**Product**
A ready-to-fly toy quadcopter with propeller guards and a camera.

**Who it is for**
- Sold under our consumer brand and made under contract: 100,000 a year.
- Buyers are beginners aged 14 and up. They fly in living rooms and in dry, calm gardens, and they hit walls.

**Size and mass**
- At most 350 x 350 mm over the guards and 80 mm high.
- At most 140 g ready to fly.

**Flight**
- 0.13 h on a charge, at a mean draw of 15 W.
- Full lift at least 1.4 times the flying weight, so that a beginner can recover from a drop.
- Control at 100 m in the open.

**Knocks**
- In level flight, a flat wall from any side must meet a guard before a blade.
- The craft's own weight, resting on one guard, must not push that guard into a turning blade.
- A rotor caught in grass or a curtain must not burn out its motor.

**Use**
- The battery is changed by hand, without tools and with the camera in place.
- Propellers and guards are changed at home with one small screwdriver.
- The pilot can tell front from rear by lights.
- The camera records 720p video on a microSD card that the user can take out.

**Must work with**
- Our 2.4 GHz transmitter.
- Our USB charger for 3.7 V lithium batteries, with a polarised two-pin connector of 2.0 mm pitch.

**Open**
- Choice of processes and suppliers.

# The design

**1. What has to be lifted, and on how much power**

I aim at 105 g. My first tally is heavier: body 51, drives 20, rotors 12, guards and skids 12, boards 5, camera 5, battery 15, or 120 g. I therefore size the drive for 120 g, or 30 g a rotor.

The brief's energy is 15 W x 0.13 h = 1.95 Wh, or 527 mAh at 3.7 V. A 550 mAh pouch cell of 45 x 26 x 8.5 mm covers that, with little to spare.

**2. Large, slow propellers on gears**

The choice is between small propellers straight on the motors and large ones on a reduction.

- The ideal power to hover falls in proportion to propeller diameter. Four 55 mm propellers need 135 / 55 = 2.45 times the power of four 135 mm ones. Hovering on the large ones takes 4 x 1.08 A x 2.7 V = 12 W at the motors, so the small ones would need about 29 W at equal losses.
- An 8 mm coreless motor can't turn a 135 mm propeller directly. It gives 3.7 V / 5,760 rad/s = 0.64 mN m per ampere, and hover takes 3.5 mN m. That is 5.5 A, and 5.5² x 0.5 ohm = 15 W of heat in each motor.

So I gear. Rotor axes stand on a 154 mm square, which leaves 154 - 135 = 19 mm between discs. The discs span 289 mm, so 30 mm a side is left for guards within 350 mm.

**3. One spur stage, held by one small piece**

- Nine teeth on 60 at module 0.3 give 6.67 to 1 at 10.35 mm centres.
- At 1.7 A the motor keeps 3.7 - 0.85 = 2.85 V, or 42,400 rpm. Full power needs 6,050 x 6.67 = 40,300 rpm. Its torque, 1.7 x 0.64 x 6.67 = 7.3 mN m at the rotor, covers the 5.7 needed and the losses.
- Motor and bearings could sit directly in the lower shell. I give them a nylon carrier instead: one small moulding sets the gear centres, and each drive can be built on the bench.
- Each rotor runs on a 2 mm steel shaft in two flanged bronze bushes. The shaft's head under the lower flange carries the lift of 49 g, or 0.48 N.
- The wheel's stem rises through the pod and drives the propeller by two flats. The propeller's screw carries no torque.

A blocked motor would draw about 7 A. The controller reads a shunt for each motor, holds it to 1.9 A, and stops all four rotors after 0.2 s. The total is 4 x 1.9 + 0.35 = 8 A, within the plug's 9 A and the cell's 10 A protection.

**4. Guards that reach the wall first**

A full ring at 75 mm radius takes 471 mm of rail, and its inner half meets no wall. An open bow takes about 135 mm. I choose the bow: a 2.7 mm polypropylene rod on two spokes, with its ends turned up.

Seen from above, the guard leads the blade tips by at least 9 mm in every outward direction. The spokes pass 7.7 mm under the tips. The craft's weight on the middle of a bow lifts each spoke by about 3.9 mm, an estimate still to be tested. If it rests right at one spoke, that spoke may carry nearly all of it and rise by up to 2 x 3.9 = 7.8 mm, into the blades. The spokes must therefore become thicker.

**5. A closed body of two shells**

An open tray with a loose canopy would leave the arms as channels, which twist easily. Two ABS shells that meet at z = 44 make every arm a closed box, as long as the screws keep the seam from slipping. Bending is small even at the lamp window, which leaves about 1.5 mm of the flat roof: 0.48 N x 46 mm = 22 N mm, and over a height of 10 mm this is 22 / (1.5 x 10) = 1.5 MPa in the 1 mm wall. Lift therefore doesn't set the 1 mm wall; moulding, handling and knocks do, and the load of a wall hit on the arms has yet to be worked out.

Ten screws from below close the body. Vents in the pods and slots in the motor covers let heat out.

**6. Changing the battery past the camera**

A hatch in the belly would be the simplest, but the camera hangs there. I make the battery door a drawer that slides out of the tail. One pinch on its two ears frees both barbs. The cell's lead leaves at the back and plugs into a socket in the tail.

The camera slides into four hooks. Skids with a 78 mm track hold its underside 15.6 mm above the floor.

**7. Plugs that can't reverse a motor**

- Motor and lamp pairs run through the hollow arms to plugs on the control board.
- All motor sockets share one pin-out, so a motor in the wrong socket still turns its own way. It answers to the wrong channel, which a hover test shows.
- The nose LED has its resistor on the board, so its plug has three ways and fits no lamp strip's socket.
- The aerial is a 31 mm wire, a quarter of the 125 mm wavelength.
- Front strips are green and rear ones red.

**Making**

At 100,000 craft a year, and four times as many gear pairs, all plastic pieces are injection moulded.

- **ABS:** shells, drawer, motor covers, camera halves, and spinners, which are chromed. Shell bosses are short and cored. The straps over the battery are formed through windows in the bay's floor, so they need no slides.
- **Polystyrene:** lenses, cemented from inside.
- **Polypropylene:** propellers, guards and skids, which must bend and recover.
- **Nylon:** carriers and pinions. **Acetal:** main gears, fed under the web so that no gate mark lies on the propeller's seat.
- **Stainless steel 304:** rotor shafts, cold headed and knurled.
- **FR4:** control board and lamp strips.
- **Bought:** motors, bushes, cell, camera module, memory card, plugs, switch, LED, foam pads and 36 thread-forming screws of 1.4 mm.

**Assembly and service**

1. Press the bushes into the carrier, pass the shaft up, press on the wheel, then push in the motor with its pinion.
2. Fit the nose light, the foam pad under the front strap, four drives, lamp strips and board into the lower shell. Plug in the leads and seat the battery socket.
3. Cement the lenses into the upper shell, close the body, turn it over and drive ten screws.
4. Fit motor covers and skids.
5. Fit guards, propellers by hand of rotation, and spinners.
6. Slide on the camera and plug it in. Load the drawer, slide it home, connect the battery and hover.

A guard takes one screw. A propeller takes one too, after its spinner is prised off. A new motor means opening the body, since its plug is inside.

**Check against the brief**

- **Size:** met, 318 x 318 x 71 mm of the 350 x 350 x 80 allowed.
- **Mass:** met on the tally, 120 g of at most 140; the 105 g aim is not yet reached.
- **Flight time and draw:** to be tested. In hover at 120 g each motor needs 2.1 V for its 31,500 rpm and 1.08 A x 0.5 ohm = 0.5 V more, 2.7 V in all. The cell then gives 4 x 1.08 x 2.7 / 3.7 + 0.35 = 3.5 A, which is 13 W and lasts 0.157 h. With climbs and turns I estimate up to 4.1 A, which is 15.2 W and 0.134 h with nothing in reserve, so saving weight comes first.
- **Lift:** 4 x 49 / 120 = 1.63 times the weight, an estimate for a cell that still gives 3.7 V; to be tested, above all on a low cell.
- **Control at 100 m:** to be tested.
- **Wall meets guard first:** met, by at least 9 mm.
- **Weight on a guard:** not shown. By estimate it takes 3.9 of 7.7 mm in the middle of the bow, but up to 7.8 mm at one spoke; thicker spokes are to be drawn, then tested.
- **Caught rotor:** current is limited to 1.9 A; to be tested.
- **Battery by hand, camera in place:** met.
- **Propellers and guards with one screwdriver:** met.
- **Front and rear lights:** to be tested, as the pale blue lenses dim the red; if too little is left, the rear lenses must be clear.
- **Video and card:** met by the bought module; the card comes out at the back.
- **Transmitter:** pairing to be tested. **Charger:** the two-pin plug has the 2.0 mm pitch; fit and polarity to be tested.

The guard is a springy fender and no cage. A level push of about 12 N may buckle it, and a hard hit can still stop a rotor. Its low weight speaks for it, but the point is open: either the new spokes are also sized for a hit at flying speed, or the client must say whether a stopped rotor is allowed.

design.py (build123d, millimetres) builds the pieces and their assembly, and ends with product, the parts list, where each made piece names the folder of its shop programs. Part 1 of 2:

FILE: design.py
"""Toy quadcopter: four geared coreless drives in a moulded X body. The nose is at -y."""

import math
from functools import cache

from build123d import *


# Layout. An arm's frame stands on the floor under its rotor: u runs outward along the arm, v across it.
ROTOR = 77  # rotor axes from the middle, in x and in y
CORNERS = [(1, -1), (-1, -1), (-1, 1), (1, 1)]  # rotors 1 to 4; 1 and 3 turn clockwise
SPLIT = 44  # seam between the shells
WALL = 1.0
DRAFT = 1  # degrees, on bosses and ribs
RIM_LEAN = 0.035  # 2 degrees on the rims at the seam
RIM_TOP, RIM_BOTTOM = 45.2, 41.7
CRUSH, CRUSH_R = 0.08, 0.4  # height and radius of the crush ribs in press seats
LEAD_IN = 0.3  # chamfer on pilots, spigots and their seats
SHUT_OFF = 0.055  # 3 degrees where steel shuts on steel

# Thread-forming screws and their bosses
SCREW, SCREW_HEAD, SCREW_HEAD_H = 1.4, 2.7, 1.16
PILOT, CLEAR, BOSS, WELL = 1.1, 1.6, 3.2, 3.1
NEST = 1  # the upper bosses nest this deep in the lower ones
BOSS_FLOOR = 0.8  # they are cored to this far under the skin
BOSS_RISE = (0, 2.5, 3.5)  # where the shell is high, the lower boss rises above the seam, so that all upper ones are short: arm's end, arm's root, tail

# Arms. Rows: u, turn of the section, edge, ridge, ridge, edge (v), height of the underside.
ARM_TOP, ARM_RISE = 47.5, 0.075  # the flat top over the rotor axis, and its slope toward the body
ARM = {
    -1: [(-6, 0, -9.2, -3, 5.4, 9.5, 41), (-23, 0, -8.7, -3.5, 5.3, 10, 40.8), (-41, 0, -8.1, -3.9, 5.2, 10.4, 39.6),
         (-59, 0, -7.5, -4.1, 5.2, 10.8, 38.6), (-77, 0, -6.9, -4.2, 5.8, 11.2, 38.2), (-95, 0, -6.2, -4.2, 6.8, 11.5, 38.1)],
    1: [(-6, 0, -11.8, -7.8, 0.2, 7.5, 41), (-20, 0, -11.7, -7.6, 0.6, 7.5, 40.9), (-35, 5, -10.5, -6.9, 1.8, 8, 39.9),
        (-49, 20, -8.4, -5, 4.8, 11, 38.9), (-63, 45, -6, -1.2, 10.8, 16.5, 38.2), (-76, 45, -6.8, 1.5, 22.7, 27.7, 37.9),
        (-89, 45, -6, 3, 35.5, 39, 37.9)],
}  # -1 front, 1 rear
ARM_SCREWS = {-1: [(-25.5, 1), (-60, 0)], 1: [(-24.5, -2.5), (-58, 2.5)]}
ARM_LENS_AT = {-1: (-44, 0.6, 0), 1: (-39.5, -2.1, -9)}  # u, v, turn
ARM_RIB = {-1: (-32, -4), 1: (-52.5, 6)}  # u of the cross rib, v of its wire notch
TAIL_SCREW = (18.6, 43, 53.1)  # x, y, height of the skin above it

# Pods
POD_OUT, POD_HALF, POD_IN, POD_NECK = 16.3, 13, 21, 7.2
POD_FLOOR, POD_TOP, DRUM = 40.5, 52, 11.7
BULGE, STEM_HOLE = 3.6, 6.4
NECK = [(-2, 12.8, 11.6, 49.8), (-28, 5.4, 2, 47.2)]  # u, edge, ridge, height
NOTCH_ANGLES, NOTCH_W, NOTCH_R, NOTCH_Z = (30, 150, 210, 330), 3.8, 10, 48.8
ARC_SLOT_R, ARC_SLOT_W, ARC_SLOT_ANGLE = 8.5, 1.8, 36
GUARD_SCREW_U, FOOT_Z = 13.9, 37.5

# Body, by rows along y
DECK = [(-32, 43.5, 32, 46.5, 18, 50), (-18, 38.8, 29, 47, 18.5, 52.2), (-4, 32.6, 26, 47.3, 17.8, 54), (10, 27.6, 24.3, 48, 17, 54.6),
        (24, 24.4, 22.6, 49, 16.8, 54.4), (38, 21.5, 20, 49, 16, 53)]  # edge, foot and top of the flank
DECK_FLOOR = 37.5
SILL = [(-50, 10, 45.2), (-42, 14.8, 48.6), (-34, 18, 52.6), (-26, 19.2, 54.4), (-18, 19.6, 55.2), (-10, 19.2, 55.6), (-2, 18, 56),
        (6, 17.6, 56.2), (14, 17.6, 56.2), (22, 17.6, 56.2), (30, 17.6, 56)]  # half width, height
CANOPY = [(-50, 7.5, 4.5, 44.5), (-42, 11.5, 7.4, 50.4), (-34, 14.8, 9, 55), (-26, 16.2, 9.9, 58.2), (-18, 16.6, 10.2, 60.3),
          (-10, 16.4, 10.2, 61.5), (-2, 15.8, 10.2, 62), (6, 15.3, 10.2, 61.7), (14, 15.2, 10.3, 60.9), (22, 15.2, 10.6, 60.1),
          (30, 15.4, 11, 59.3), (38, 15.8, 11.6, 58.5), (46, 16.2, 12.2, 57.1), (54, 16.6, 12.6, 54.8), (62, 16.8, 12.8, 52)]  # shoulder, ridge, crown
CANOPY_SIDE, RIDGE_R = 4.6, 4.5  # height of the sloping side, radius of the ridge
FLOW_LEADER = {-2: 0.35, -10: 0.45, -18: 0.35}  # at these rows the canopy is thicker, to lead the melt from the window to the front arms
FIN = [(23, 9, 13.4, 55.4, 20, 51.8), (34, 11, 15.8, 54.9, 22.7, 51.2), (45, 13, 17.2, 54.2, 23, 50.9), (56, 14.6, 17.7, 53.7, 21.7, 50.6),
       (67, 15.7, 17.6, 53.2, 19.8, 50.4), (74, 16.6, 17.5, 52.8, 18.4, 50.4)]  # inner edge, crest x and z, outer edge, shoulder z
BLEND = [(37, 7, 10.6, 58, 14.6, 53.5), (43, 7.8, 12.1, 57.2, 16, 53), (49, 9.6, 13.6, 55.9, 17.4, 52.4), (55, 12.6, 15.2, 54.4, 18.6, 51.8),
         (61, 15.5, 17.3, 53.1, 19.9, 50.6)]  # the canopy's ridge runs out into each fin; rows as for the fin
# The rear blades pass over the fins, 3 clear of their crests and 2 of the blends.
FIN_FLOOR = (38.6, 38.7, 39.3, 40, 41, 41.8)
NOSE_Y, NOSE_R, NOSE_FLOOR = -22, 25, 39.5  # centre and radius of the nose in plan
BROW_Y, BROW_R, BROW_Z, BROW_LEAN = -6, 40, 46.5, 42  # the canopy's front face
TAIL_Y, TAIL_LEAN, FIN_TIP = 56.5, 0.27, 72.5
CHEEK_AT, CHEEK_WAY = (27.7, -37.8), (0.35, -0.94)  # the facet between nose and arm
CHEEK_PEAK, CHEEK_FLOOR = (29, -34.4, 52), 38.5
GILL = [(28, -8.8), (29.6, -7.8), (34, -15.2), (33, -15.8)]  # vent behind each front arm
GILL_HOOD = [((0, -6.8, 46.5), (0, -1, 0.3)), ((29.5, -6, 48), (0.2, 0.22, 1)), ((31.4, -6.5, 46), (0.92, 0.38, 0.55))]  # its hood's front, top and side: point, normal
WINDOW = [(4.1, 6), (4.6, 17), (5.6, 27), (7.2, 35)]  # canopy window: half width, y
WINDOW_POINT, CREASE = [(6.4, 34.6), (7.2, 34.6), (8.1, 38.4), (7.8, 38.4)], 0.35  # the window's edges run on as two short creases
WINDOW_AT, WINDOW_SLOPE = (0, 22, 60.1), -0.1
LENS_L, LENS_W, LENS_PLAY, LENS_PROUD, LENS_TAB = 19, 7, 0.12, 0.3, 1.8

# Belly and battery bay
BELLY_HALF, BELLY_Z, BELLY_RAMP_Y = 15.7, 26.5, -25
BAY_FLOOR, BAY_ROOF, BAY_END = BELLY_Z + WALL, 39, 48
STRAP_Y, LATCH_Y = (-2, 11), (36.8, 41.5)  # two straps roof the bay, each moulded through a window in the floor
TAIL_HALF = 17.5
HOOK_X, HOOK_Y, HOOK_L, HOOK_LIP, HOOK_Z, HOOK_RAMP = 11.15, (-9, 17), 4, 1.25, 25.3, 0.5

# Battery and its door, which is a drawer
BATTERY, BATTERY_Y = (26, 45, 8.5), 0.5  # an 852643 cell, 2 longer for its protection board
FOAM, FOAM_FITTED = (24, 7, 3), 2.1
CELL_LEAD_X, CELL_LEAD_PITCH = 6, 2
TRAY_HALF, TRAY_WALL, TRAY_DRAFT, TRAY_PLAY = 14.5, 0.9, 0.55, 0.25
TRAY_Z, TRAY_TOP, TRAY_NOSE = BAY_FLOOR + TRAY_WALL, BAY_ROOF - TRAY_PLAY, 35.7  # tops of its floor, its sides and its front wall
TRAY_ROOT = TRAY_WALL + 0.2  # thickness of its walls at the floor
POCKET_Y = (BATTERY_Y - BATTERY[1] / 2 - FOAM_FITTED, BATTERY_Y + BATTERY[1] / 2)  # 47.1 x 26.8 x 10.6 under the straps
TRAY_FRONT, CATCH_Y = POCKET_Y[0] - TRAY_ROOT, POCKET_Y[1] + TRAY_ROOT
TRAY_WINDOW, TRAY_RAMP = (19, 17), (2, 0.7)
DOOR_Y, DOOR_HALF, DOOR_RIB = BAY_END - 0.7, 10.3, 4  # the face that shuts the bay
CATCH_T, CATCH_END, CATCH_BEND = (2.2, 1.3), 58, 5  # each spring arm's thickness at root and ear; degrees
BARB_Y, BARB_L, BARB_OUT, BARB_Z = LATCH_Y[1] + 0.2, 3.8, 1.25, 33
DOOR_OPEN = BAY_END - TRAY_FRONT + 2
POWER_FLANGE = (8.4, 1, 1.25)  # on the battery socket: width, thickness, distance from its mouth

# Chin
CHIN_Y, CHIN_Z, CHIN_LEAN, CHIN_HALF = -42.1, 34.5, 0.2, 13.8
CHIN_FOOT = (11.4, -39.4, 32.6)
LIGHT_Z, LIGHT_L, LIGHT_W, LIGHT_BEZEL = 37.4, 8, 3, 0.4
CHIN_VENT = (12.2, 38.6, 1.3)  # x, z, diameter

# Drive
MODULE, PINION_TEETH, GEAR_TEETH, SHIFT, BACKLASH = 0.3, 9, 60, 0.3, 0.08
DEDENDUM = 1.35  # in modules; with the backlash, the teeth run free at centres 0.1 too close
CENTRES = MODULE * (PINION_TEETH + GEAR_TEETH) / 2
MOTOR_D, MOTOR_L, MOTOR_SHAFT, MOTOR_KNURL, MOTOR_OUT, MOTOR_Z = 8, 16, 1, 1.08, 5, 45.6
PINION_Z, PINION_W = 46.6, 3.2
SHAFT_D, SHAFT_HEAD, SHAFT_HEAD_H, KNURL_D, KNURL_L = 2, 3.4, 0.8, 1.85, 5.5
BUSH_D, BUSH_L, BUSH_FLANGE, BUSH_T = 4, 3, 5, 0.5
END_PLAY = 0.3
TUBE_Z = (36.5, 45)  # the carrier's bearing tube
CARRIER_Z, SOCKET_Z, EAR_V = POD_FLOOR + WALL, 37.5, 8
DOWEL_H, DOWEL_SEAT = 0.9, BOSS + 0.15  # the ears' bosses pass through the pod's floor and this far into the cover
TOE_V, TOE_Z = 11.6, SPLIT - 0.1  # the upper shell's rim traps a toe at each ear
COVER_SCREW_Z = POD_FLOOR - DOWEL_H - WALL
GEAR_Z = TUBE_Z[1] + BUSH_T
SHAFT_Z = TUBE_Z[0] - BUSH_T - END_PLAY  # the face of the shaft's head that carries the lift
SHANK_L = GEAR_Z - SHAFT_Z
TEETH_Z, GEAR_W, STEM_D, STEM_FLATS = 47.2, 1.8, 4.6, 3.4

# Motor cover
BOWL_TOP, BOWL_BOTTOM, BOWL_Z = 12.2, 8.2, 33.4
COVER_WALL = 0.95
HOOD_Z, HOOD_TOP, HOOD_BOTTOM = 25.8, (-19.6, -1.5, 7), (-17, -5.6, 4.8)  # u from and to, half width
SIDE_SLOTS, END_SLOTS, SLOT_W, SLOT_Z = (-9.2, -13), (-1.5, 1.5), 1.4, (27.6, 35)
MOTOR_REST = (2.9, 0.25)  # two ribs that keep the motor in mesh: v of their edges, gap under the can

# Propeller and spinner. Blade rows: radius, leading edge (y, z), trailing edge (y, z), thickness, camber.
PROP_D, HUB_D, HUB_Z, HUB_H, HUB_FLOOR, HUB_WEB = 135, 12, 55, 7, 3.5, 1.1
BLADE = [(2, 4.2, 5.6, -16.5, -6, 1.6, 1.1), (13, 7.2, 5.5, -13.8, -4, 1.25, 1.1), (24, 7.8, 5.1, -10.3, -2.2, 1.1, 0.9),
         (35, 6.9, 4.6, -7.7, -0.6, 1, 0.7), (46, 5.8, 4.2, -6, 0.7, 0.95, 0.55), (57, 4.9, 3.8, -4.7, 1.7, 0.9, 0.5),
         (68, 4.1, 3.5, -3.6, 2.5, 0.8, 0.3)]
BLADE_EDGE, BLADE_ROOT = 0.7, [(4, -2.8), (16.6, -13.2)]
ROOT_BLEND, ROOT_ANGLES = 1.4, (-33, -16, 2, 20, 38)  # the blend from blade to hub, and where round the hub it runs
SPINNER_D, SPINNER_H, SPIGOT_D, SPIGOT_H = 10.6, 8.8, 9.7, 2
SPIGOT_GRIP, SPIGOT_PLAY, SPIGOT_RIB = 0.11, 0.2, 1.2  # only six ribs of this width grip the spinner, with about 10 N
PRY_NOTCH = (2.6, 0.7)  # in the hub's rim, for a nail or the screwdriver

# Guard: the rail lies in a plane that rises outward, with both ends turned up
ROD, GUARD_Z, GUARD_RISE = 2.7, 45.4, 0.05
RAIL = [(81.5, 0), (79.2, 10), (73.8, 21), (67, 34), (62.6, 43.5)]  # u, v
RAIL_BEND, RAIL_END, RAIL_LIFT = (60.8, 48.2), (55.8, 58.3), 11.6
SPOKE_W, SPOKE_T, COLLAR_H, COLLAR_END = (5, 4.4), (3.2, 1.7), 3.1, 2  # the spokes taper from the collar to the rail
SPOKE_LIFT, SPOKE_FLARE = 0.55, (0.95, 1.6)  # the root lies above the rail's plane; from this part of its length on, a spoke widens so much into the rail

# Skid
LEG_Y, LEG_W, LEG_BEAD = 30, 3.6, (0.4, 1.3)
LEG_DEPTH = (4.6, 1.9)  # fore and aft, at the root and at the runner
LEG_TOP, LEG_PEG, LEG_PEG_H, LEG_CORE = 39.4, 5.6, 5.4, (2.6, 3.6)  # the peg and its cored hole
LUG_Y, LUG_Z, LUG_T = 25.2, 36.2, 1.2  # the lug that is screwed on from below
LEG = [(22.6, 35), (24.4, 29.4), (38.8, 13.9), (39, 1.9)]  # x, z
RUNNER_D, RUNNER_HALF, RUNNER_GROOVE, RUNNER_PITCH = 3.8, 38, 0.4, 2.8

# Boards and plugs
BOARD, BOARD_Z, BOARD_POST = (42, 44, 0.8), 43.2, (17, 9.5)
SWITCH_X, SWITCH_PITCH, SWITCH_TRAVEL = 19, 2.5, 2
CAMERA_SOCKET_X, CAMERA_PITCH = -19, 1.25
MOTOR_SOCKET, MOTOR_PITCH = (14, 15.7), 2  # JST PH: middle of the pin row
LAMP_SOCKET, LAMP_PITCH = (7.4, 18.7), 1  # JST SH
BATTERY_PAD, AERIAL_PAD = (2.1, 18.6), (-12.5, -4)
POWER = dict(front=5, height=4, mouth=(4.4, 5, 2.8))  # 2.0 mm wire-to-wire battery plug
POWER_W, POWER_BACK, POWER_GRIP, POWER_PITCH = 5.8, 3, 7, 2
STRIP, STRIP_Z, STRIP_PEG, STRIP_PAD = (17, 5, 0.8), 45, 4.4, (-7.2, 1.1)

# Camera
CAMERA_HALF, CAMERA_Y, CAMERA_Z, CAMERA_SPLIT = 9.7, (-11, 23), 15.6, 20.6
CAMERA_TOP, CAMERA_BARB_Y, CAMERA_BARB = BELLY_Z - 0.1, 34, 0.9
TONGUE_W, TONGUE_CRANK, TONGUE_END, TONGUE_LIFT = 12, (35, 37.5), 41, 2  # its tip stands off the belly, for a nail
MODULE_Z, MODULE_T, CAMERA_SCREW, BARREL_D = 18.8, 0.8, (4.4, 3), 6

BASE = (Align.CENTER, Align.CENTER, Align.MIN)
SIDES = (1, -1)


def arm_frame(end, side=1):
    """The frame of the front (-1) or rear (1) arm on that side."""
    return Location((side * ROTOR, end * ROTOR, 0), (0, 0, math.degrees(math.atan2(end, side))))


def on_arm(end, side, u, v, z=0, turn=0):
    """A place on an arm; the two sides mirror each other."""
    return arm_frame(end, side) * Location((u, side * v, z), (0, 0, side * turn))


def arm_top(u):
    return ARM_TOP - ARM_RISE * u


def lens_place(end, side):
    u, v, turn = ARM_LENS_AT[end]
    return on_arm(end, side, u, v, arm_top(u)) * Rot(0, math.degrees(math.atan(ARM_RISE)), 0) * Rot(0, 0, side * turn)


def strip_place(end, side):
    u, v, turn = ARM_LENS_AT[end]
    return on_arm(end, side, u, v, STRIP_Z, turn)


WINDOW_PLACE = Location(WINDOW_AT, (math.degrees(math.atan(WINDOW_SLOPE)), 0, 0))
LIGHT_PLACE = Location((0, CHIN_Y - CHIN_LEAN * (LIGHT_Z - CHIN_Z), LIGHT_Z), (90 + math.degrees(math.atan(CHIN_LEAN)), 0, 0))
# The shell's bosses: where the two halves of each meet, and the height of the skin above it
SHELL_BOSSES = [(Pos(on_arm(e, s, u, v, SPLIT + rise).position), arm_top(u)) for s, e in CORNERS for (u, v), rise in zip(ARM_SCREWS[e], BOSS_RISE)]
SHELL_BOSSES += [(Pos(s * TAIL_SCREW[0], TAIL_SCREW[1], SPLIT + BOSS_RISE[2]), TAIL_SCREW[2]) for s in SIDES]
SHELL_SCREWS = [place for place, _ in SHELL_BOSSES]
BOARD_POSTS = [(s * BOARD_POST[0], e * BOARD_POST[1]) for s, e in CORNERS]
LEG_SEATS = [(s * LEG[0][0], e * LEG_Y) for s, e in CORNERS]
SKID_SCREWS = [(s * LEG[0][0], e * LUG_Y) for s, e in CORNERS]


def post(d, z0, z1, draft=DRAFT):
    """A round boss or core pin, d across at z1, that grows toward z0 by its draft."""
    height, plane = abs(z1 - z0), Plane((0, 0, z0), z_dir=(0, 0, z1 - z0))
    return Solid.make_cone(d / 2 + height * math.tan(math.radians(draft)), d / 2, height, plane) if draft else Solid.make_cylinder(d / 2, height, plane)


def pad(x0, x1, y0, y1, z0, z1, draft=DRAFT):
    """A rib or pocket of that plan at z1, that grows toward z0 by its draft."""
    grow = abs(z1 - z0) * math.tan(math.radians(draft))
    plans = [Wire.make_polygon([(x0 - g, y0 - g, z), (x1 + g, y0 - g, z), (x1 + g, y1 + g, z), (x0 - g, y1 + g, z)]) for z, g in ((z0, grow), (z1, 0))]
    return Solid.make_loft(plans, ruled=True)


def press_seat(d, z0, z1):
    """A bore of d with six crush ribs."""
    with BuildPart() as seat:
        with BuildSketch(Plane.XY.offset(z0)):
            Circle(d / 2)
            with PolarLocations(d / 2 + CRUSH_R - CRUSH, 6, start_angle=30):
                Circle(CRUSH_R, mode=Mode.SUBTRACT)
        extrude(amount=z1 - z0)
    return seat.part


def lead_in(d, z, way):
    """The chamfer at the mouth of a press seat that runs from z up (1) or down (-1)."""
    return post(d - 2 * CRUSH - 0.04, z - 0.01 * way, z + 0.55 * way, 28)


def funnel(d, z, way, size=LEAD_IN):
    """A 45 degree lead-in at the mouth of a hole that runs from z up (1) or down (-1)."""
    return post(d - 0.2, z - 0.05 * way, z + (size + 0.1) * way, 45)


def peg(d, z0, z1, size=LEAD_IN, draft=0):
    """A round pilot with a lead-in at its end, z1."""
    with BuildPart() as pilot:
        add(post(d, z0, z1, draft))
        chamfer(pilot.faces().sort_by(Axis.Z)[-1 if z1 > z0 else 0].edges(), size)
    return pilot.part


def both(solid):
    return [solid, solid.mirror(Plane.YZ)]


def lofted(planes, outlines, wall, radii=None):
    """A smooth body through polygons; with a wall, the room inside it. radii: corner number to radius."""
    corners = [[plane.from_local_coords(p) for p in outline] for plane, outline in zip(planes, outlines)]
    wires = []
    for k, (plane, ring) in enumerate(zip(planes, corners)):
        before, after, lines = corners[max(k - 1, 0)], corners[min(k + 1, len(corners) - 1)], []
        for i, (a, b) in enumerate(zip(ring, ring[1:] + ring[:1])):
            way, j = (b - a).normalized(), (i + 1) % len(ring)
            inward = plane.z_dir.cross(way)
            face = way.cross(after[i] + after[j] - before[i] - before[j]).normalized()
            lines.append((a + inward * (wall / abs(face.dot(inward))), way, inward))
        points = [p + way * ((q - p).dot(n) / way.dot(n)) for (p, way, _), (q, _, n) in zip(lines[-1:] + lines, lines)]
        edges, ends = [], []
        for i, p in enumerate(points):
            back, on = -lines[i - 1][1], lines[i][1]
            radius, half = (radii or {}).get(i, 0) - wall, math.radians(back.get_angle(on)) / 2
            run = max(radius, 0) / math.tan(half)
            ends.append((p + back * run, p + (back + on).normalized() * (radius / math.sin(half) - radius), p + on * run, run))
        for (a, middle, b, run), following in zip(ends, ends[1:] + ends[:1]):
            if run:
                edges.append(Edge.make_three_point_arc(a, middle, b))
            edges.append(Edge.make_line(b, following[0]))
        wires.append(Wire(edges))
    return Solid.make_loft(wires)


def trimmed(solid, wall, *faces):
    """What lies behind flat faces, each given by a point and its outward normal."""
    for point, normal in faces:
        solid = solid.split(Plane(point, z_dir=normal).offset(-wall), Keep.BOTTOM)
    return solid


def facetted(wall, *faces):
    return trimmed(Solid.make_box(140, 140, 50, Plane((-70, -70, 15))), wall, *faces)


def across(rows):
    return [Plane.XZ.offset(-row[0]) for row in rows]


def mirrored(points):
    return points + [(-x, z) for x, z in points[::-1]]


def rim(edge, side, z):
    """A point on the rim that passes the seam at edge; side says which way it leans going down."""
    return (edge - side * RIM_LEAN * (z - SPLIT), z)


def trough(low, high, floor):
    """Section of the lower shell: rims, chamfers and floor."""
    chamfer_w, top = 0.8 + 1.3 * (RIM_BOTTOM - floor), SPLIT + 4
    return [rim(low, 1, top), rim(low, 1, RIM_BOTTOM), (low + chamfer_w, floor), (high - chamfer_w, floor), rim(high, -1, RIM_BOTTOM), rim(high, -1, top)]


def arm_bodies(half, wall):
    """The four arms of the upper (1) or lower (-1) shell."""
    arms = []
    for end, rows in ARM.items():
        planes, outlines = [], []
        for u, turn, low, ridge_low, ridge_high, high, floor in rows:
            sin, cos, under = math.sin(math.radians(turn)), math.cos(math.radians(turn)), SPLIT - 4
            planes.append(Plane((u, 0, 0), x_dir=(sin, cos, 0), z_dir=(cos, -sin, 0)))
            ridges = [(v, arm_top(u + v * sin)) for v in (ridge_high, ridge_low)]
            roof = [rim(high, 1, under), rim(high, 1, RIM_TOP), *ridges, rim(low, -1, RIM_TOP), rim(low, -1, under)]
            outlines.append(roof if half > 0 else trough(low, high, floor))
        arm = lofted(planes, outlines, wall).moved(arm_frame(end))
        arms += both(trimmed(arm, wall, ((BELLY_HALF - 0.4, 0, SPLIT), (-1, 0, -RIM_LEAN))) if half < 0 < end else arm)  # clear of the drawer's way
    return arms


def pod_plan(z, inset):
    with BuildSketch(Plane.XY.offset(z)) as plan:
        with BuildLine():
            half, neck = POD_HALF - inset, POD_NECK - inset
            EllipticalCenterArc((0, 0), POD_OUT - inset, half, start_angle=-90, arc_size=180)
            Polyline((0, half), (-2.5, half), (inset - POD_IN, neck), (inset - POD_IN, -neck), (-2.5, -half), (0, -half))
        make_face()
    return plan.sketch


def nose_limit(y, radius, z, lean, wall):
    """All that lies behind a cone of that radius at z, which leans back by lean degrees."""
    slope, radius = math.tan(math.radians(lean)), radius - wall / math.cos(math.radians(lean))
    cone = Solid.make_cone(radius + 14 * slope, radius - 20 * slope, 34, Plane((0, y, z - 14), x_dir=(0, 1, 0), z_dir=(0, 0, 1)))
    return cone.fuse(Solid.make_box(120, 120, 40, Plane((-60, y - 1, z - 16))))


def shell_half(bodies, half, wall):
    """The bodies as one, cut at the seam; a room reaches 1 past it."""
    seam = ((0, 0, SPLIT - half * bool(wall)), (0, 0, -half))
    with BuildPart() as whole:
        for body in bodies:
            add(trimmed(body, 0, seam))
    return whole.part


@cache
def upper_body(wall=0.0):
    """The upper shell's outside; with a wall, the room inside it."""
    deep = SPLIT - 10
    rows = [(x, ridge, z - FLOW_LEADER.get(y, 0) * wall / WALL) for y, x, ridge, z in CANOPY]
    canopy = lofted(across(CANOPY), [mirrored([(x + 0.8, deep), (x, z - CANOPY_SIDE), (ridge, z)]) for x, ridge, z in rows], wall, {1: 2, 2: RIDGE_R, 3: RIDGE_R, 4: 2})
    canopy = trimmed(canopy & nose_limit(BROW_Y, BROW_R, BROW_Z, BROW_LEAN, wall), wall, ((0, TAIL_Y, SPLIT), (0, 1, TAIL_LEAN)))
    sill = lofted(across(SILL), [mirrored([(x + 0.12 * (z - deep), deep), (x, z)]) for _, x, z in SILL], wall, {} if wall else {1: 0.8, 2: 0.8})
    sill = trimmed(sill, wall, ((0, SILL[-1][0] - 1, SILL[-1][2]), (0, 1, 0.03)))
    hood = canopy.fuse(sill) & nose_limit(NOSE_Y, NOSE_R, SPLIT, 10, wall)
    deck = lofted(across(DECK), [mirrored([rim(edge, 1, deep), rim(edge, 1, RIM_TOP), (x0, z0), (x1, z1)]) for _, edge, x0, z0, x1, z1 in DECK], wall)
    rows = FIN[:-1] if wall else FIN
    fin = lofted(across(rows), [[rim(b, 1, deep), rim(b, 1, shoulder), (x, z), rim(a, -1, z - 1.3), rim(a, -1, deep)] for _, a, x, z, b, shoulder in rows], wall,
                 {} if wall else {1: 1.5, 2: 0.5})
    fin = trimmed(fin, wall, ((0, rows[-1][0] + 0.5 if wall else FIN_TIP, SPLIT), (0, 1, 0.12)))
    blend = lofted(across(BLEND), [[rim(b, 1, deep), rim(b, 1, shoulder), (x, z), rim(a, -1, z - 0.4), rim(a, -1, deep)] for _, a, x, z, b, shoulder in BLEND], wall,
                   {} if wall else {2: 1.5})
    gill = trimmed(facetted(wall, *GILL_HOOD), 0, ((21, 0, 0), (-1, 0, 0)), ((0, 6, 0), (0, 1, 0)))
    cheek = facetted(wall, ((*CHEEK_AT, SPLIT), (*CHEEK_WAY, RIM_LEAN)), ((*CHEEK_AT, RIM_TOP), (*CHEEK_WAY, 0.4)), (CHEEK_PEAK, (-0.16, -0.27, 1)),
                     (CHEEK_PEAK, (ARM_RISE / 2**0.5, -ARM_RISE / 2**0.5, 1)))
    cheek = trimmed(cheek, 0, ((9, 0, 0), (-1, 0, 0)), ((0, 0, 0), (1, 1, 0)), ((31.5, 0, 0), (1, 0, 0)), ((0, NOSE_Y + 4, 0), (0, 1, 0)))
    with BuildPart() as pod:
        rows = [(NECK[0][0] - wall, *NECK[0][1:]), NECK[1]]
        add(lofted([Plane.YZ.offset(row[0]) for row in rows], [mirrored([rim(edge, 1, deep), rim(edge, 1, RIM_TOP), (ridge, z)]) for _, edge, ridge, z in rows], wall))
        add(post(2 * (DRUM - wall) - 0.4, deep, POD_TOP - wall, 1.5))
        with Locations((-CENTRES, 0)):
            add(post(2 * (BULGE - wall), deep, POD_TOP - wall, 1.5))
        if not wall:
            fillet(pod.faces().sort_by(Axis.Z)[-1].edges(), 0.5)
            loft([pod_plan(SPLIT, 0), pod_plan(SPLIT + WALL, 0.03)])
    pods = [pod.part.moved(arm_frame(e, s)) for s, e in CORNERS]
    return shell_half([hood, deck, *arm_bodies(1, wall), *both(fin), *both(blend), *both(gill), *both(cheek), *pods], 1, wall)


@cache
def lower_body(wall=0.0):
    """The lower shell's outside; with a wall, the room inside it, open at the bay's mouth."""
    top = SPLIT + 4
    deck = lofted(across(DECK), [trough(-row[1], row[1], DECK_FLOOR) for row in DECK], wall)
    deck = trimmed(deck, wall, *[((0, DECK[k][0] - 0.1 * way, SPLIT + 1), (0, way, -RIM_LEAN)) for k, way in ((0, -1), (-1, 1))])
    rows = list(zip(FIN, FIN_FLOOR))[:-1 if wall else None]
    fin = lofted(across([row for row, _ in rows]), [[(a - 0.3, top), (a + 0.075 * (SPLIT - z), z), (b - 0.075 * (SPLIT - z), z), (b + 0.3, top)] for (_, a, _, _, b, _), z in rows], wall)
    fin = trimmed(fin, wall, ((0, FIN[-2][0] + 0.5 if wall else FIN_TIP, SPLIT), (0, 1, -0.12)))
    cheek = facetted(wall, ((*CHEEK_AT, SPLIT), (*CHEEK_WAY, -RIM_LEAN)), ((*CHEEK_AT, RIM_BOTTOM), (*CHEEK_WAY, -1.2)), ((0, 0, CHEEK_FLOOR), (0, 0, -1)))
    cheek = trimmed(cheek, 0, ((9, 0, 0), (-1, 0, 0)), ((0, 0, 0), (1, 1, 0)), ((31.5, 0, 0), (1, 0, 0)), ((0, NOSE_Y + 4, 0), (0, 1, 0)))
    with BuildPart() as nose:
        with BuildSketch(Plane.YZ):
            radius = NOSE_R - wall
            with Locations((NOSE_Y, 0)):
                Polygon((0, NOSE_FLOOR + wall), (NOSE_R - 3.6 - 0.3 * wall, NOSE_FLOOR + wall), rim(radius, -1, RIM_BOTTOM + 0.55 * wall), rim(radius, -1, top), (0, top), align=None)
        revolve(axis=Axis((0, NOSE_Y, 0), (0, 0, 1)))
    ramp = (CHIN_Z - BELLY_Z) / (BELLY_RAMP_Y - CHIN_Y)
    belly = facetted(wall, ((0, 0, BELLY_Z), (0, 0, -1)), ((0, CHIN_Y, CHIN_Z), (0, -ramp, -1)), ((0, CHIN_Y, CHIN_Z), (0, -1, -CHIN_LEAN)),
                     *[((s * BELLY_HALF, 0, BELLY_Z), (s, 0, -RIM_LEAN)) for s in SIDES], *[((s * 10, CHIN_Y, CHIN_Z), (s, -0.6, -0.2)) for s in SIDES])
    belly = trimmed(belly, 0, ((0, BAY_END, BAY_ROOF), (0, 1, -SHUT_OFF)))
    tail = facetted(wall, ((0, 0, BAY_ROOF), (0, 0, -1)), ((0, TAIL_Y, SPLIT), (0, 1, -RIM_LEAN)), *[((s * TAIL_HALF, 0, SPLIT), (s, 0, -RIM_LEAN)) for s in SIDES])
    tail = trimmed(tail, 0, ((0, BAY_END - 1.5, 0), (0, -1, 0)))
    jowls = facetted(wall, ((0, 0, CHIN_Z + 0.4), (0, 0, -1)), ((0, CHIN_Y + 0.3, CHIN_Z), (0, -1, -CHIN_LEAN)), ((0, -33, CHIN_Z), (0, 1, -1)),
                     *[((s * CHIN_HALF, 0, CHIN_Z), (s, 0, -0.6)) for s in SIDES], *[((s * 10.5, CHIN_Y, CHIN_Z), (s * 0.55, -1, -0.2)) for s in SIDES])
    pod = loft([pod_plan(POD_FLOOR + wall, wall + RIM_LEAN * (SPLIT - POD_FLOOR - wall)), pod_plan(top, wall - RIM_LEAN * (top - SPLIT))], mode=Mode.PRIVATE)
    pods = [pod.moved(arm_frame(e, s)) for s, e in CORNERS]
    return shell_half([deck, *arm_bodies(-1, wall), belly, tail, jowls, nose.part, *both(fin), *both(cheek), *pods], -1, wall)


def window_plan(grow):
    """The canopy window about its own middle."""
    side = [(x + grow, y - WINDOW_AT[1] + grow * ((k == len(WINDOW) - 1) - (k == 0))) for k, (x, y) in enumerate(WINDOW)]
    with BuildSketch() as plan:
        with BuildLine():
            Spline(side)
            Line(side[-1], (-side[-1][0], side[-1][1]))
            Spline([(-x, y) for x, y in side[::-1]])
            Line((-side[0][0], side[0][1]), side[0])
        make_face()
        fillet(plan.vertices().group_by(Axis.Y)[0], 2.2 + grow)
    return plan.sketch


def stadium(length, width):
    with BuildSketch() as plan:
        SlotOverall(length, width)
    return plan.sketch


def pierced(place, plan, depth=1.6):
    """An opening of that plan, drawn along z through the wall at place."""
    return Solid.extrude(plan.face().moved(Pos(0, 0, -depth) * place), (0, 0, 2 * depth))


@cache
def pod_vents():
    """The openings in a pod's drum: the stem's hole, two arc slots and four notches."""
    with BuildPart() as vents:
        with BuildSketch(Plane.XY.offset(POD_TOP - 2)):
            Circle(STEM_HOLE / 2)
            for middle in (90, 270):
                SlotArc(Edge.make_circle(ARC_SLOT_R, start_angle=middle - ARC_SLOT_ANGLE / 2, end_angle=middle + ARC_SLOT_ANGLE / 2), ARC_SLOT_W)
        extrude(amount=3)
        for angle in NOTCH_ANGLES:
            with Locations(Rot(0, 0, angle)):
                add(pad(NOTCH_R, DRUM + 0.3, -NOTCH_W / 2, NOTCH_W / 2, POD_TOP + 1, NOTCH_Z, 3))
    return vents.part


@cache
def gills():
    with BuildPart() as gill:
        with BuildSketch(Plane.XY.offset(SPLIT + 0.3)):
            Polygon(*GILL[::-1], align=None)
        extrude(amount=7, taper=-3)
    return both(gill.part)


@cache
def make_upper_shell():
    with BuildPart() as room:
        add(upper_body(WALL))
        with Locations(*SHELL_SCREWS):
            add(post(BOSS, 20, 0, 0.5), mode=Mode.SUBTRACT)  # bosses
    with BuildPart() as creases:
        with BuildSketch(WINDOW_PLACE * Pos(0, 0, -CREASE)):
            Polygon(*[(x, y - WINDOW_AT[1]) for x, y in WINDOW_POINT], align=None)
        extrude(amount=1)
    with BuildPart() as shell:
        add(upper_body())
        add(room.part, mode=Mode.SUBTRACT)
        with Locations(*SHELL_SCREWS):
            add(peg(BOSS - 0.1, 0.5, -NEST, draft=2))  # pilots
        add([post(PILOT, -NEST - 1, skin - BOSS_FLOOR - place.position.Z, 0).moved(place) for place, skin in SHELL_BOSSES], mode=Mode.SUBTRACT)
        with Locations(*[arm_frame(e, s) for s, e in CORNERS]):
            add(pod_vents(), mode=Mode.SUBTRACT)
            with Locations((GUARD_SCREW_U, 0, SPLIT - 1)):
                Cylinder(CLEAR / 2, 3, align=BASE, mode=Mode.SUBTRACT)
        add([pierced(lens_place(e, s), stadium(LENS_L + 2 * LENS_PLAY, LENS_W + 2 * LENS_PLAY)) for s, e in CORNERS], mode=Mode.SUBTRACT)
        add(pierced(WINDOW_PLACE, window_plan(LENS_PLAY)), mode=Mode.SUBTRACT)
        add([*gills(), *both(creases.part)], mode=Mode.SUBTRACT)
    return shell.part


def drive_opening(grow):
    """The keyhole in a pod's floor that passes the bearing tube, the motor and its leads."""
    with BuildSketch() as plan:
        Circle(BUSH_D / 2 + 1.2 + grow)
        with Locations((-CENTRES, 0)):
            Circle(MOTOR_D / 2 + 1.2 + grow)
        with Locations((-CENTRES + 1, 0)):
            Rectangle(17.6 + 2 * grow, 3.6 + 2 * grow)
    return plan.sketch


def hook_places():
    return [Location((0, y, 0), (0, 0, 0 if s > 0 else 180)) for s in SIDES for y in HOOK_Y]


@cache
def chin_pins():
    """The head light's opening with its bezel, and the two vents beside it, drawn along y."""
    x, z, d = CHIN_VENT
    with BuildPart() as pins:
        with BuildSketch(Plane.XZ.offset(38.5)):
            with Locations((0, LIGHT_Z + 0.1)):
                SlotOverall(LIGHT_L + 2 * LENS_PLAY, LIGHT_W + 2 * LENS_PLAY + 0.2)
            with Locations((x, z), (-x, z)):
                Circle(d / 2)
        extrude(amount=6)
        with BuildSketch(LIGHT_PLACE * Pos(0, 0, -LEAD_IN)):
            SlotOverall(LIGHT_L + 2 * (LENS_PLAY + LIGHT_BEZEL), LIGHT_W + 2 * (LENS_PLAY + LIGHT_BEZEL))
        extrude(amount=2.5, dir=(0, -1, 0))
    return pins.part


def bay_window(span, half, lean, top=BAY_ROOF):
    """What rises through the bay's floor to top; span long and half wide at the height of the roof."""
    plans = []
    for z in (BELLY_Z - 1, top):
        x, y = half + lean * (BAY_ROOF - z), SHUT_OFF * (BAY_ROOF - z)
        plans.append(Wire.make_polygon([(-x, span[0] - y, z), (x, span[0] - y, z), (x, span[1] + y, z), (-x, span[1] + y, z)]))
    return Solid.make_loft(plans, ruled=True)


def hook_window():
    """The room over a hook's lip, which is ramped at both ends."""
    with BuildPart() as window:
        add(pad(HOOK_X - HOOK_LIP - 0.3, HOOK_X - 0.03, -HOOK_L / 2 - 0.3, HOOK_L / 2 + 0.3, BAY_FLOOR + 1, HOOK_Z - HOOK_RAMP, 3))
        with BuildSketch(Plane.YZ):
            with Locations((0, HOOK_Z)):
                Trapezoid(HOOK_L + 0.2 + 2 * HOOK_RAMP / math.tan(math.radians(35)), 2 * HOOK_RAMP, 35, align=(Align.CENTER, Align.MAX))
        extrude(amount=BELLY_HALF, mode=Mode.SUBTRACT)
    return window.part


def socket_notch():
    """The opening in the tail for the battery socket's nose."""
    half = POWER_W / 2 + 0.1
    return pad(-half, half, TAIL_Y - WALL - 0.2, TAIL_Y + 1, SPLIT + 1, BAY_ROOF + WALL, 3)


@cache
def make_lower_shell():
    cut, flange = Mode.SUBTRACT, TAIL_Y - POWER_FLANGE[2] - POWER_FLANGE[1] - 0.15
    with BuildPart() as room:
        add(lower_body(WALL))
        with Locations(*SHELL_SCREWS):
            add(post(WELL + 2 * WALL, -12, 1), mode=cut)
        with Locations(*BOARD_POSTS):
            add(post(BOSS, 36, BOARD_Z), mode=cut)
        with Locations(*LEG_SEATS):
            add(post(LEG_PEG + 2 * WALL, 36, LEG_TOP + 0.2 + WALL), mode=cut)
        with Locations(*SKID_SCREWS):
            add(post(BOSS, 36, LUG_Z + 5.4), mode=cut)
        for side, end in CORNERS:
            with Locations(arm_frame(end, side)):
                add(pad(GUARD_SCREW_U - BOSS / 2, POD_OUT + 1, -BOSS / 2, BOSS / 2, POD_FLOOR, SPLIT + 1), mode=cut)
            u, v = ARM_RIB[end]
            with Locations(on_arm(end, side, u, v)):
                add(pad(-WALL / 2, WALL / 2, -17, 17, 37, SPLIT - 0.3, 0.5) - pad(-1, 1, -1.4, 1.4, SPLIT, 41.4, 3), mode=cut)  # rib with a wire notch
            with Locations(strip_place(end, side) * Pos(0, 0, -STRIP_Z)):
                with GridLocations(2 * STRIP_PEG, 0, 2, 1):
                    add(post(2.2, 37, SPLIT + 1), mode=cut)
        add([bay_window(span, BELLY_HALF + 0.7, 0.01, BAY_ROOF + WALL) for span in (STRAP_Y, LATCH_Y)], mode=cut)  # straps on their cheeks
        add(both(pad(6, 7, TRAY_FRONT - 5, TRAY_FRONT - 0.2, BELLY_Z, TRAY_NOSE)), mode=cut)  # stops ahead of the drawer's front wall
        jaw = pad(POWER_W / 2 + 0.15, POWER_FLANGE[0] / 2 + 2, flange - WALL, flange - 0.05, BAY_ROOF, SPLIT - 0.3)  # with the tail, two jaws hold the socket's flange
        add(both(trimmed(jaw, 0, ((0, flange - 0.4, SPLIT - 0.3), (0, 1, 0.6)), ((POWER_W / 2 + 0.55, 0, SPLIT - 0.3), (-1, 0, 0.6)))), mode=cut)
    with BuildPart() as shell:
        add(lower_body())
        with Locations(*LEG_SEATS):
            add(post(LEG_PEG + 2 * WALL, LEG_TOP, LUG_Z))
        with Locations(*SKID_SCREWS):
            add(post(BOSS, LEG_TOP, LUG_Z))
        add(room.part, mode=cut)
        add([post(WELL + 2 * WALL - 0.1, SPLIT - 0.5 - place.position.Z, 0).moved(place) for place in SHELL_SCREWS if place.position.Z > SPLIT])
        with Locations(*SHELL_SCREWS):
            add([post(WELL, -11, -NEST - WALL), post(BOSS + 0.1, 1, -NEST, 5), funnel(BOSS + 0.25, 0, -1), post(CLEAR, -3, 0, 0)], mode=cut)
        with Locations(*BOARD_POSTS):
            add(post(PILOT, SPLIT, BOARD_Z - 4.7, 0), mode=cut)
        with Locations(*LEG_SEATS):
            add([post(LEG_PEG + 0.1, 35, LEG_TOP + 0.2), funnel(LEG_PEG + 0.2, LUG_Z, 1)], mode=cut)
        with Locations(*SKID_SCREWS):
            add(post(PILOT, 35, LUG_Z + 6, 0), mode=cut)
        with Locations(*[strip_place(e, s) * Pos(x, 0, -STRIP_Z) for s, e in CORNERS for x in (-STRIP_PEG, STRIP_PEG)]):
            add([post(2.2, SPLIT - 0.5, STRIP_Z), post(1.15, STRIP_Z, STRIP_Z + 1.3)])  # pegs for the lamp strips
        with Locations(*[arm_frame(e, s) for s, e in CORNERS]):
            add(Solid.extrude(drive_opening(0).face().moved(Pos(0, 0, POD_FLOOR - 0.5)), (0, 0, 2)), mode=cut)
            with Locations((0, EAR_V), (0, -EAR_V)):
                add([post(DOWEL_SEAT, POD_FLOOR - 1, CARRIER_Z + 1, 0), funnel(DOWEL_SEAT, CARRIER_Z, -1)], mode=cut)
            with Locations((GUARD_SCREW_U, 0)):
                add(post(BOSS - 0.4, POD_FLOOR + 0.5, FOOT_Z, 3))
                add(post(PILOT, SPLIT + 1, FOOT_Z + 2, 0), mode=cut)
        # Chin
        with Locations(*[(s * CHIN_FOOT[0], CHIN_FOOT[1]) for s in SIDES]):
            add(post(2.6, CHIN_Z + 0.8, CHIN_FOOT[2], 20))
        add(chin_pins(), mode=cut)
        # Bay: the room under each strap, the slots for the drawer's barbs, and the battery socket's notch
        add([bay_window(span, TRAY_HALF + 0.15, 0.01) for span in (STRAP_Y, LATCH_Y)], mode=cut)
        add([bay_window(LATCH_Y, BELLY_HALF + 1, 0, BARB_Z + 0.3), socket_notch()], mode=cut)
        # Camera mount: four hooks, a stop and the slot for its catch
        with Locations(*hook_places()):
            add(pad(HOOK_X - HOOK_LIP, HOOK_X + WALL, -HOOK_L / 2, HOOK_L / 2, BELLY_Z + 0.3, HOOK_Z - WALL))
            add(hook_window(), mode=cut)
        add(pad(-2.5, 2.5, CAMERA_Y[0] - 2.3, CAMERA_Y[0] - 0.1, BELLY_Z + 0.3, HOOK_Z - WALL))
        add(pad(-3, 3, CAMERA_BARB_Y - 2.2, CAMERA_BARB_Y + 0.1, BAY_FLOOR + 1, BELLY_Z - 1, 0), mode=cut)
        # Openings for the switch and the camera plug
        with BuildSketch(Plane.XY.offset(DECK_FLOOR - 1)):
            with Locations((SWITCH_X, 0)):
                RectangleRounded(2.6, 5.2, 0.4)
            with Locations((CAMERA_SOCKET_X, 0)):
                RectangleRounded(4.4, 11, 0.4)  # with room to pinch the plug's ends
        extrude(amount=3, mode=cut)
    return shell.part


def facets(places, top):
    """The pits that scatter the light in a lens."""
    return [Solid.make_cone(0.1, 0.75, 0.4, Plane((x, y, top - 0.25))) for x, y in places]


@cache
def make_arm_lens():
    seat = -WALL - 0.04
    with BuildPart() as lens:
        with BuildSketch(Plane.XY.offset(seat)):
            SlotOverall(LENS_L, LENS_W)
        extrude(amount=LENS_PROUD - seat, taper=DRAFT)
        with BuildSketch(Plane.XY.offset(seat)):  # tabs that are cemented under the roof
            SlotOverall(LENS_L + 2 * LENS_TAB, 3.6)
            SlotOverall(LENS_L - 4, 5, mode=Mode.SUBTRACT)
        extrude(amount=-0.85)
        spots = [((k - (n - 1) / 2) * 1.7, y) for y, n in ((-2.2, 8), (-0.75, 9), (0.75, 10), (2.2, 9)) for k in range(n)]
        add(facets([(x, y) for x, y in spots if math.hypot(max(abs(x) - (LENS_L - LENS_W) / 2, 0), y) < LENS_W / 2 - 0.7], LENS_PROUD), mode=Mode.SUBTRACT)
    return lens.part


@cache
def make_canopy_lens():
    seat = -WALL - 0.06
    with BuildPart() as lens:
        with BuildSketch(Plane.XY.offset(seat)):
            add(window_plan(0))
        extrude(amount=0.15 - seat)
        with BuildSketch(Plane.XY.offset(seat)):  # flange
            add(window_plan(1))
            add(window_plan(-1), mode=Mode.SUBTRACT)
        extrude(amount=-0.85)
        rows = [(y, min(x for x, far in WINDOW if far >= y + WINDOW_AT[1] - 7)) for y in [-14 + 1.7 * k for k in range(16)]]
        add(facets([(x, y) for k, (y, half) in enumerate(rows) for x in [1.7 * (i + k % 2 / 2) for i in range(-4, 4)] if abs(x) < half - 1.1], 0.15), mode=Mode.SUBTRACT)
    return lens.part


@cache
def make_nose_lens():
    seat = -WALL - 0.03
    with BuildPart() as lens:
        with BuildSketch(Plane.XY.offset(seat)):
            SlotOverall(LIGHT_L, LIGHT_W)
        extrude(amount=LENS_PROUD - seat, taper=3)
        with BuildSketch(Plane.XY.offset(seat)):  # flange
            RectangleRounded(LIGHT_L + 2 * LENS_TAB, LIGHT_W + 0.2, 0.6)
        extrude(amount=-0.85)
        with BuildSketch(Plane.XY.offset(seat - 0.85)):  # cradle for the 3 mm LED
            Circle(2.4)
            Circle(1.52, mode=Mode.SUBTRACT)
            Rectangle(6, 2.2, mode=Mode.INTERSECT)
        extrude(amount=-3)
    return lens.part


def drawer_plan():
    """Half of the drawer's outline: the nose's corner, the side, and the spring arm with the ribs on its ear."""
    ear = [(0, 7.9), (0.5, 7.3), (0.5, 6.7), (0, 6.1), (0, 5.2), (0.5, 4.6), (0.5, 4), (0, 3.4), (0, 2.4), (1, 0.8), (1, 0), (0.5 - CATCH_T[1], 0), (-CATCH_T[1], 1.5)]
    return [(TRAY_HALF - 0.7, TRAY_FRONT), (TRAY_HALF, TRAY_FRONT + 1.3), *[(TRAY_HALF + x, CATCH_END - y) for x, y in ear],
            (TRAY_HALF - CATCH_T[0], CATCH_Y + 0.8), (TRAY_HALF - CATCH_T[0] - 0.6, CATCH_Y)]

@cache
def make_battery_door():
    """A drawer that carries the cell. Its two ears stand out under the fins: one pinch frees both barbs and draws it out.."""
    (front, back), height, cut = POCKET_Y, TRAY_TOP - TRAY_Z, Mode.SUBTRACT
    with BuildPart() as door:
        for z, inset in ((BAY_FLOOR, 0), (TRAY_Z, 0), (TRAY_TOP, height * math.tan(math.radians(TRAY_DRAFT)))):
            with BuildSketch(Plane.XY.offset(z)):
                Polygon(*mirrored(drawer_plan()), align=None)
                if inset:
                    offset(amount=-inset, kind=Kind.INTERSECTION)
        loft(ruled=True)
        with BuildSketch(Plane.XY.offset(TRAY_Z)):  # the cell's pocket
            with Locations((0, (front + back) / 2)):
                RectangleRounded(2 * (TRAY_HALF - TRAY_ROOT), back - front, 0.8)
        extrude(amount=height + 1, taper=-TRAY_DRAFT, mode=cut)
        # The face that shuts the bay stands on a floor and two ribs, and stops the arms from being bent too far
        add([pad(-DOOR_HALF, DOOR_HALF, back + 0.5, DOOR_Y, BAY_FLOOR, TRAY_Z, 0), pad(0.1 - DOOR_HALF, DOOR_HALF - 0.1, DOOR_Y - 0.1 - TRAY_WALL, DOOR_Y - 0.1, TRAY_Z, TRAY_TOP, TRAY_DRAFT)])
        add(both(pad(DOOR_HALF - 0.2 - TRAY_WALL, DOOR_HALF - 0.2, back + 0.5, DOOR_Y - 0.5, TRAY_Z, TRAY_Z + DOOR_RIB)))
        with BuildSketch(Plane.XY.offset(BAY_FLOOR)):  # barbs
            Polygon((TRAY_HALF - 0.3, BARB_Y - BARB_L - 0.7), (TRAY_HALF + BARB_OUT, BARB_Y - 0.7), (TRAY_HALF + BARB_OUT, BARB_Y), (TRAY_HALF - 0.3, BARB_Y), align=None)
            mirror(about=Plane.YZ)
        extrude(amount=BARB_Z - BAY_FLOOR, taper=TRAY_DRAFT)
        with BuildSketch(Plane.YZ):  # ramps at the nose lead it into the mouth, over the floor's windows and under the straps
            Polygon((TRAY_FRONT - 1, TRAY_NOSE), (front + 1, TRAY_NOSE), (front + 9, TRAY_TOP + 0.2), (TRAY_FRONT - 1, TRAY_TOP + 0.2), align=None)
            Polygon((TRAY_FRONT - TRAY_RAMP[0], BAY_FLOOR + 2 * TRAY_RAMP[1]), (TRAY_FRONT - TRAY_RAMP[0], BAY_FLOOR), (TRAY_FRONT + TRAY_RAMP[0], BAY_FLOOR), align=None)
        extrude(amount=TRAY_HALF + 1, both=True, mode=cut)
        add(pad(CELL_LEAD_X - CELL_LEAD_PITCH, CELL_LEAD_X + CELL_LEAD_PITCH, back - 1, DOOR_Y + 1, TRAY_TOP + 1, TRAY_Z + 2.5), mode=cut)  # the leads' way
        with BuildSketch(Plane.XY.offset(BAY_FLOOR)):  # a finger lifts the cell out through two windows; a third saves weight
            with Locations((0, BATTERY_Y)):
                with GridLocations(0, TRAY_WINDOW[1] + 3, 1, 2):
                    RectangleRounded(*TRAY_WINDOW, 3)
            with Locations((0, (CATCH_Y + DOOR_Y - TRAY_ROOT) / 2)):
                RectangleRounded(2 * DOOR_HALF - 5, DOOR_Y - CATCH_Y - 4, 3)
        extrude(amount=TRAY_WALL, mode=cut)
    return door.part


def cover_plan(z, u0, u1, half):
    with BuildSketch(Plane.XY.offset(z)) as plan:
        with Locations(((u0 + u1) / 2, 0)):
            RectangleRounded(u1 - u0, 2 * half, 0.6 * half - 0.9)
    return plan.sketch


def cover_body(wall=0.0):
    """The motor cover's outside: a bowl under the bearings and a hood round the motor. With a wall, the room inside."""
    over, lean = bool(wall), (BOWL_TOP - BOWL_BOTTOM) / (POD_FLOOR - BOWL_Z)
    side = wall * math.hypot(1, lean)
    with BuildPart() as body:
        with Locations((0, 0, BOWL_Z + wall)):
            Cone(BOWL_BOTTOM + lean * wall - side, BOWL_TOP + lean * over - side, POD_FLOOR + over - BOWL_Z - wall, align=BASE)
        plans = []
        for z in (HOOD_Z + wall, POD_FLOOR + over):
            u0, u1, half = (a + (b - a) * (z - HOOD_Z) / (POD_FLOOR - HOOD_Z) for a, b in zip(HOOD_BOTTOM, HOOD_TOP))
            plans.append(cover_plan(z, u0 + wall * 1.02, u1 - wall * 1.03, half - wall * 1.02))
        loft(plans)
        for way in SIDES:  # scallops for the screw heads
            with BuildSketch(Plane.XY.offset(COVER_SCREW_Z + wall / COVER_WALL * (POD_FLOOR - COVER_SCREW_Z))):
                with Locations((0, way * (EAR_V + 4))):
                    SlotCenterToCenter(8, WELL + 2 * wall, rotation=90)
            extrude(amount=-9, taper=-DRAFT, mode=Mode.SUBTRACT)
    return body.part


def cooling_slots():
    """The slots in the hood's two sides and in its end, each pair drawn outward."""
    middle, pairs = sum(SLOT_Z) / 2, []
    for plane, places, reach in ((Plane.XZ.offset(-2), SIDE_SLOTS, -7), (Plane.XZ.offset(2), SIDE_SLOTS, 7), (Plane.YZ.offset(-15), END_SLOTS, -6)):
        with BuildPart() as pair:
            with BuildSketch(plane):
                with Locations(*[(x, middle) for x in places]):
                    SlotOverall(SLOT_Z[1] - SLOT_Z[0], SLOT_W, rotation=90)
            extrude(amount=reach)
        pairs.append(pair.part)
    return pairs


@cache
def make_motor_cover():
    middle, (edge, gap) = sum(SIDE_SLOTS) / 2, MOTOR_REST
    rests = [pad(middle - 0.45, middle + 0.45, v0, v1, HOOD_Z, MOTOR_Z - MOTOR_L - gap) for v0, v1 in ((edge, 8), (-8, -edge))]
    with BuildPart() as cover:
        add(cover_body())
        add(cover_body(COVER_WALL).cut(*rests), mode=Mode.SUBTRACT)
        with Locations((0, EAR_V), (0, -EAR_V)):
            add([post(CLEAR, COVER_SCREW_Z - 1, POD_FLOOR, 0), post(DOWEL_SEAT, POD_FLOOR + 1, POD_FLOOR - DOWEL_H), funnel(DOWEL_SEAT, POD_FLOOR, -1)], mode=Mode.SUBTRACT)
        add(cooling_slots(), mode=Mode.SUBTRACT)
    return cover.part


@cache
def make_carrier():
    """Holds the two bushes and the motor at the gears' centre distance."""
    plate = CARRIER_Z + 1
    with BuildPart() as carrier:
        with BuildSketch(Plane.XY.offset(CARRIER_Z)):
            SlotCenterToCenter(2 * EAR_V, 5.2, rotation=90)
            Rectangle(2.4, 2 * TOE_V)
            with Locations((-CENTRES / 2, 0)):
                Rectangle(CENTRES, 5)
            with Locations((-CENTRES, 0)):
                Circle(MOTOR_D / 2 + 1.7)
        extrude(amount=1)
        add([post(BUSH_D + 1.8, plate, z, 0.6) for z in TUBE_Z])
        add(pad(-CENTRES + MOTOR_D / 2, -BUSH_D / 2, -0.45, 0.45, plate, TUBE_Z[1] - 0.5))
        with PolarLocations(0, 2):
            add(pad(-0.5, 0.5, EAR_V + 1, TOE_V - 0.1, plate, TOE_Z))
        with Locations((0, EAR_V), (0, -EAR_V)):
            dowel = POD_FLOOR - DOWEL_H + 0.1
            add([post(BOSS, plate, MOTOR_Z), peg(BOSS, CARRIER_Z, dowel)])
            add([post(PILOT, dowel - 1, MOTOR_Z + 1, 0), funnel(PILOT, dowel, 1, 0.2)], mode=Mode.SUBTRACT)
        with Locations((-CENTRES, 0)):
            add([post(MOTOR_D + 1.7, plate, z, 0.6) for z in (SOCKET_Z, MOTOR_Z + 0.8)])
            add([press_seat(MOTOR_D - 0.05, SOCKET_Z - 1, MOTOR_Z), post(4.6, MOTOR_Z - 1, MOTOR_Z + 2, 0), lead_in(MOTOR_D - 0.05, SOCKET_Z, 1)], mode=Mode.SUBTRACT)
        add(press_seat(BUSH_D - 0.04, TUBE_Z[0] - 1, TUBE_Z[1] + 1), mode=Mode.SUBTRACT)
        add([lead_in(BUSH_D - 0.04, z, way) for z, way in zip(TUBE_Z, SIDES)], mode=Mode.SUBTRACT)
    return carrier.part


def teeth(count, shift, thinner=0):
    """Involute teeth of 20 degrees; the first lies on +x."""
    angle, pitch = math.radians(20), MODULE * count / 2
    base, tip, root = pitch * math.cos(angle), pitch + MODULE * (1 + shift), pitch - MODULE * (DEDENDUM - shift)
    involute = lambda a: math.tan(a) - a
    half = (MODULE * (math.pi / 2 + 2 * shift * math.tan(angle)) - thinner) / (2 * pitch) + involute(angle)
    foot, edges = max(base, root), []
    flank = [(r, half - involute(math.acos(base / r))) for r in (foot, (foot + tip) / 2, tip)]
    for k in range(count):
        at = lambda r, a, k=k: Vector(r * math.cos(a + 2 * math.pi * k / count), r * math.sin(a + 2 * math.pi * k / count))
        up, down = [at(r, -a) for r, a in flank], [at(r, a) for r, a in flank[::-1]]
        edges += [Edge.make_three_point_arc(*up), Edge.make_line(up[-1], down[0]), Edge.make_three_point_arc(*down)]
        gap = [down[-1], *([at(root, flank[0][1]), at(root, -flank[0][1], k + 1)] if root < base else []), at(foot, -flank[0][1], k + 1)]
        edges += [Edge.make_line(a, b) for a, b in zip(gap, gap[1:])]
    return Face(Wire(edges))


@cache
def make_pinion():
    with BuildPart() as pinion:
        extrude(teeth(PINION_TEETH, SHIFT), PINION_W, dir=(0, 0, 1))
        add([post(MOTOR_SHAFT - 0.02, -1, PINION_W + 1, 0), post(MOTOR_SHAFT - 0.03, 0, 0.3, 20)], mode=Mode.SUBTRACT)
    return pinion.part


@cache
def make_main_gear():
    """The wheel, and the stem whose two flats drive the propeller."""
    rim_z, flats, top = TEETH_Z - GEAR_Z, HUB_Z - GEAR_Z, HUB_Z + HUB_FLOOR - GEAR_Z
    with BuildPart() as gear:
        extrude(teeth(GEAR_TEETH, -SHIFT, BACKLASH).moved(Location((0, 0, rim_z), (0, 0, 180 / GEAR_TEETH))), GEAR_W, dir=(0, 0, 1))
        add(post(15.2, rim_z + GEAR_W + 1, rim_z + WALL, 3), mode=Mode.SUBTRACT)
        with PolarLocations(5, 6):
            add(post(3, 0, rim_z + GEAR_W, 0), mode=Mode.SUBTRACT)
        add([post(STEM_D - 0.2, rim_z, top, 0.6), post(STEM_D - 0.2, rim_z, 0)])
        add([pad(-3, 3, y, y + 2, top + 1, flats, 0.6) for y in (STEM_FLATS / 2, -STEM_FLATS / 2 - 2)], mode=Mode.SUBTRACT)
        chamfer(gear.faces().sort_by(Axis.Z)[-1].edges(), LEAD_IN)
        add([post(KNURL_D - 0.08, -1, KNURL_L + 0.5, 0), post(KNURL_D - 0.1, 0, 0.6, 25), post(PILOT, top + 1, top - 4.5, 0)], mode=Mode.SUBTRACT)
    return gear.part


SHAFT_PROFILE = [(0, -SHAFT_HEAD_H), (SHAFT_HEAD / 2 - 0.25, -SHAFT_HEAD_H), (SHAFT_HEAD / 2, 0.25 - SHAFT_HEAD_H), (SHAFT_HEAD / 2, 0), (SHAFT_D / 2, 0), (SHAFT_D / 2, SHANK_L),
                 (KNURL_D / 2, SHANK_L + 0.25), (KNURL_D / 2, SHANK_L + KNURL_L + 0.2), (KNURL_D / 2 - 0.15, SHANK_L + KNURL_L + 0.5), (0, SHANK_L + KNURL_L + 0.5)]


@cache
def make_rotor_shaft():
    """Headed below."""
    with BuildPart() as shaft:
        with BuildSketch(Plane.XZ):
            Polygon(*SHAFT_PROFILE, align=None)
        revolve(axis=Axis.Z)
    return shaft.part


def blade_line(row, lift, swell):
    """A curve from the leading to the trailing edge, lift above the camber line at its ends and swell in the middle."""
    r, y0, z0, y1, z1, _, camber = row
    return Edge.make_bezier((r, y0, z0 + lift), (r, 0.58 * y0 + 0.42 * y1, 0.58 * z0 + 0.42 * z1 + 2 * (camber + swell) - lift), (r, y1, z1 + lift))


def root_blend(blade):
    """The blend on both faces of a blade, where it meets the hub."""
    inner, outer = HUB_D / 2 - 0.2, HUB_D / 2 + ROOT_BLEND
    with BuildPart() as blend:
        for angle in ROOT_ANGLES:
            plane = Plane.XZ.rotated((0, 0, angle))
            low, high = sorted(point.Z for point, _ in blade.find_intersection_points(Axis(plane.x_dir * outer, (0, 0, 1))))
            with BuildSketch(plane):
                with BuildLine():
                    top = Bezier((outer, high - 0.08), (inner + 0.3, high + 0.1), (inner, min(high + ROOT_BLEND, HUB_H - 0.2)))
                    under = Bezier((outer, low + 0.08), (inner + 0.3, low - 0.1), (inner, max(low - ROOT_BLEND, 0.2)))
                    Line(top @ 0, under @ 0)
                    Line(top @ 1, under @ 1)
                make_face()
        loft()
    return blend.part
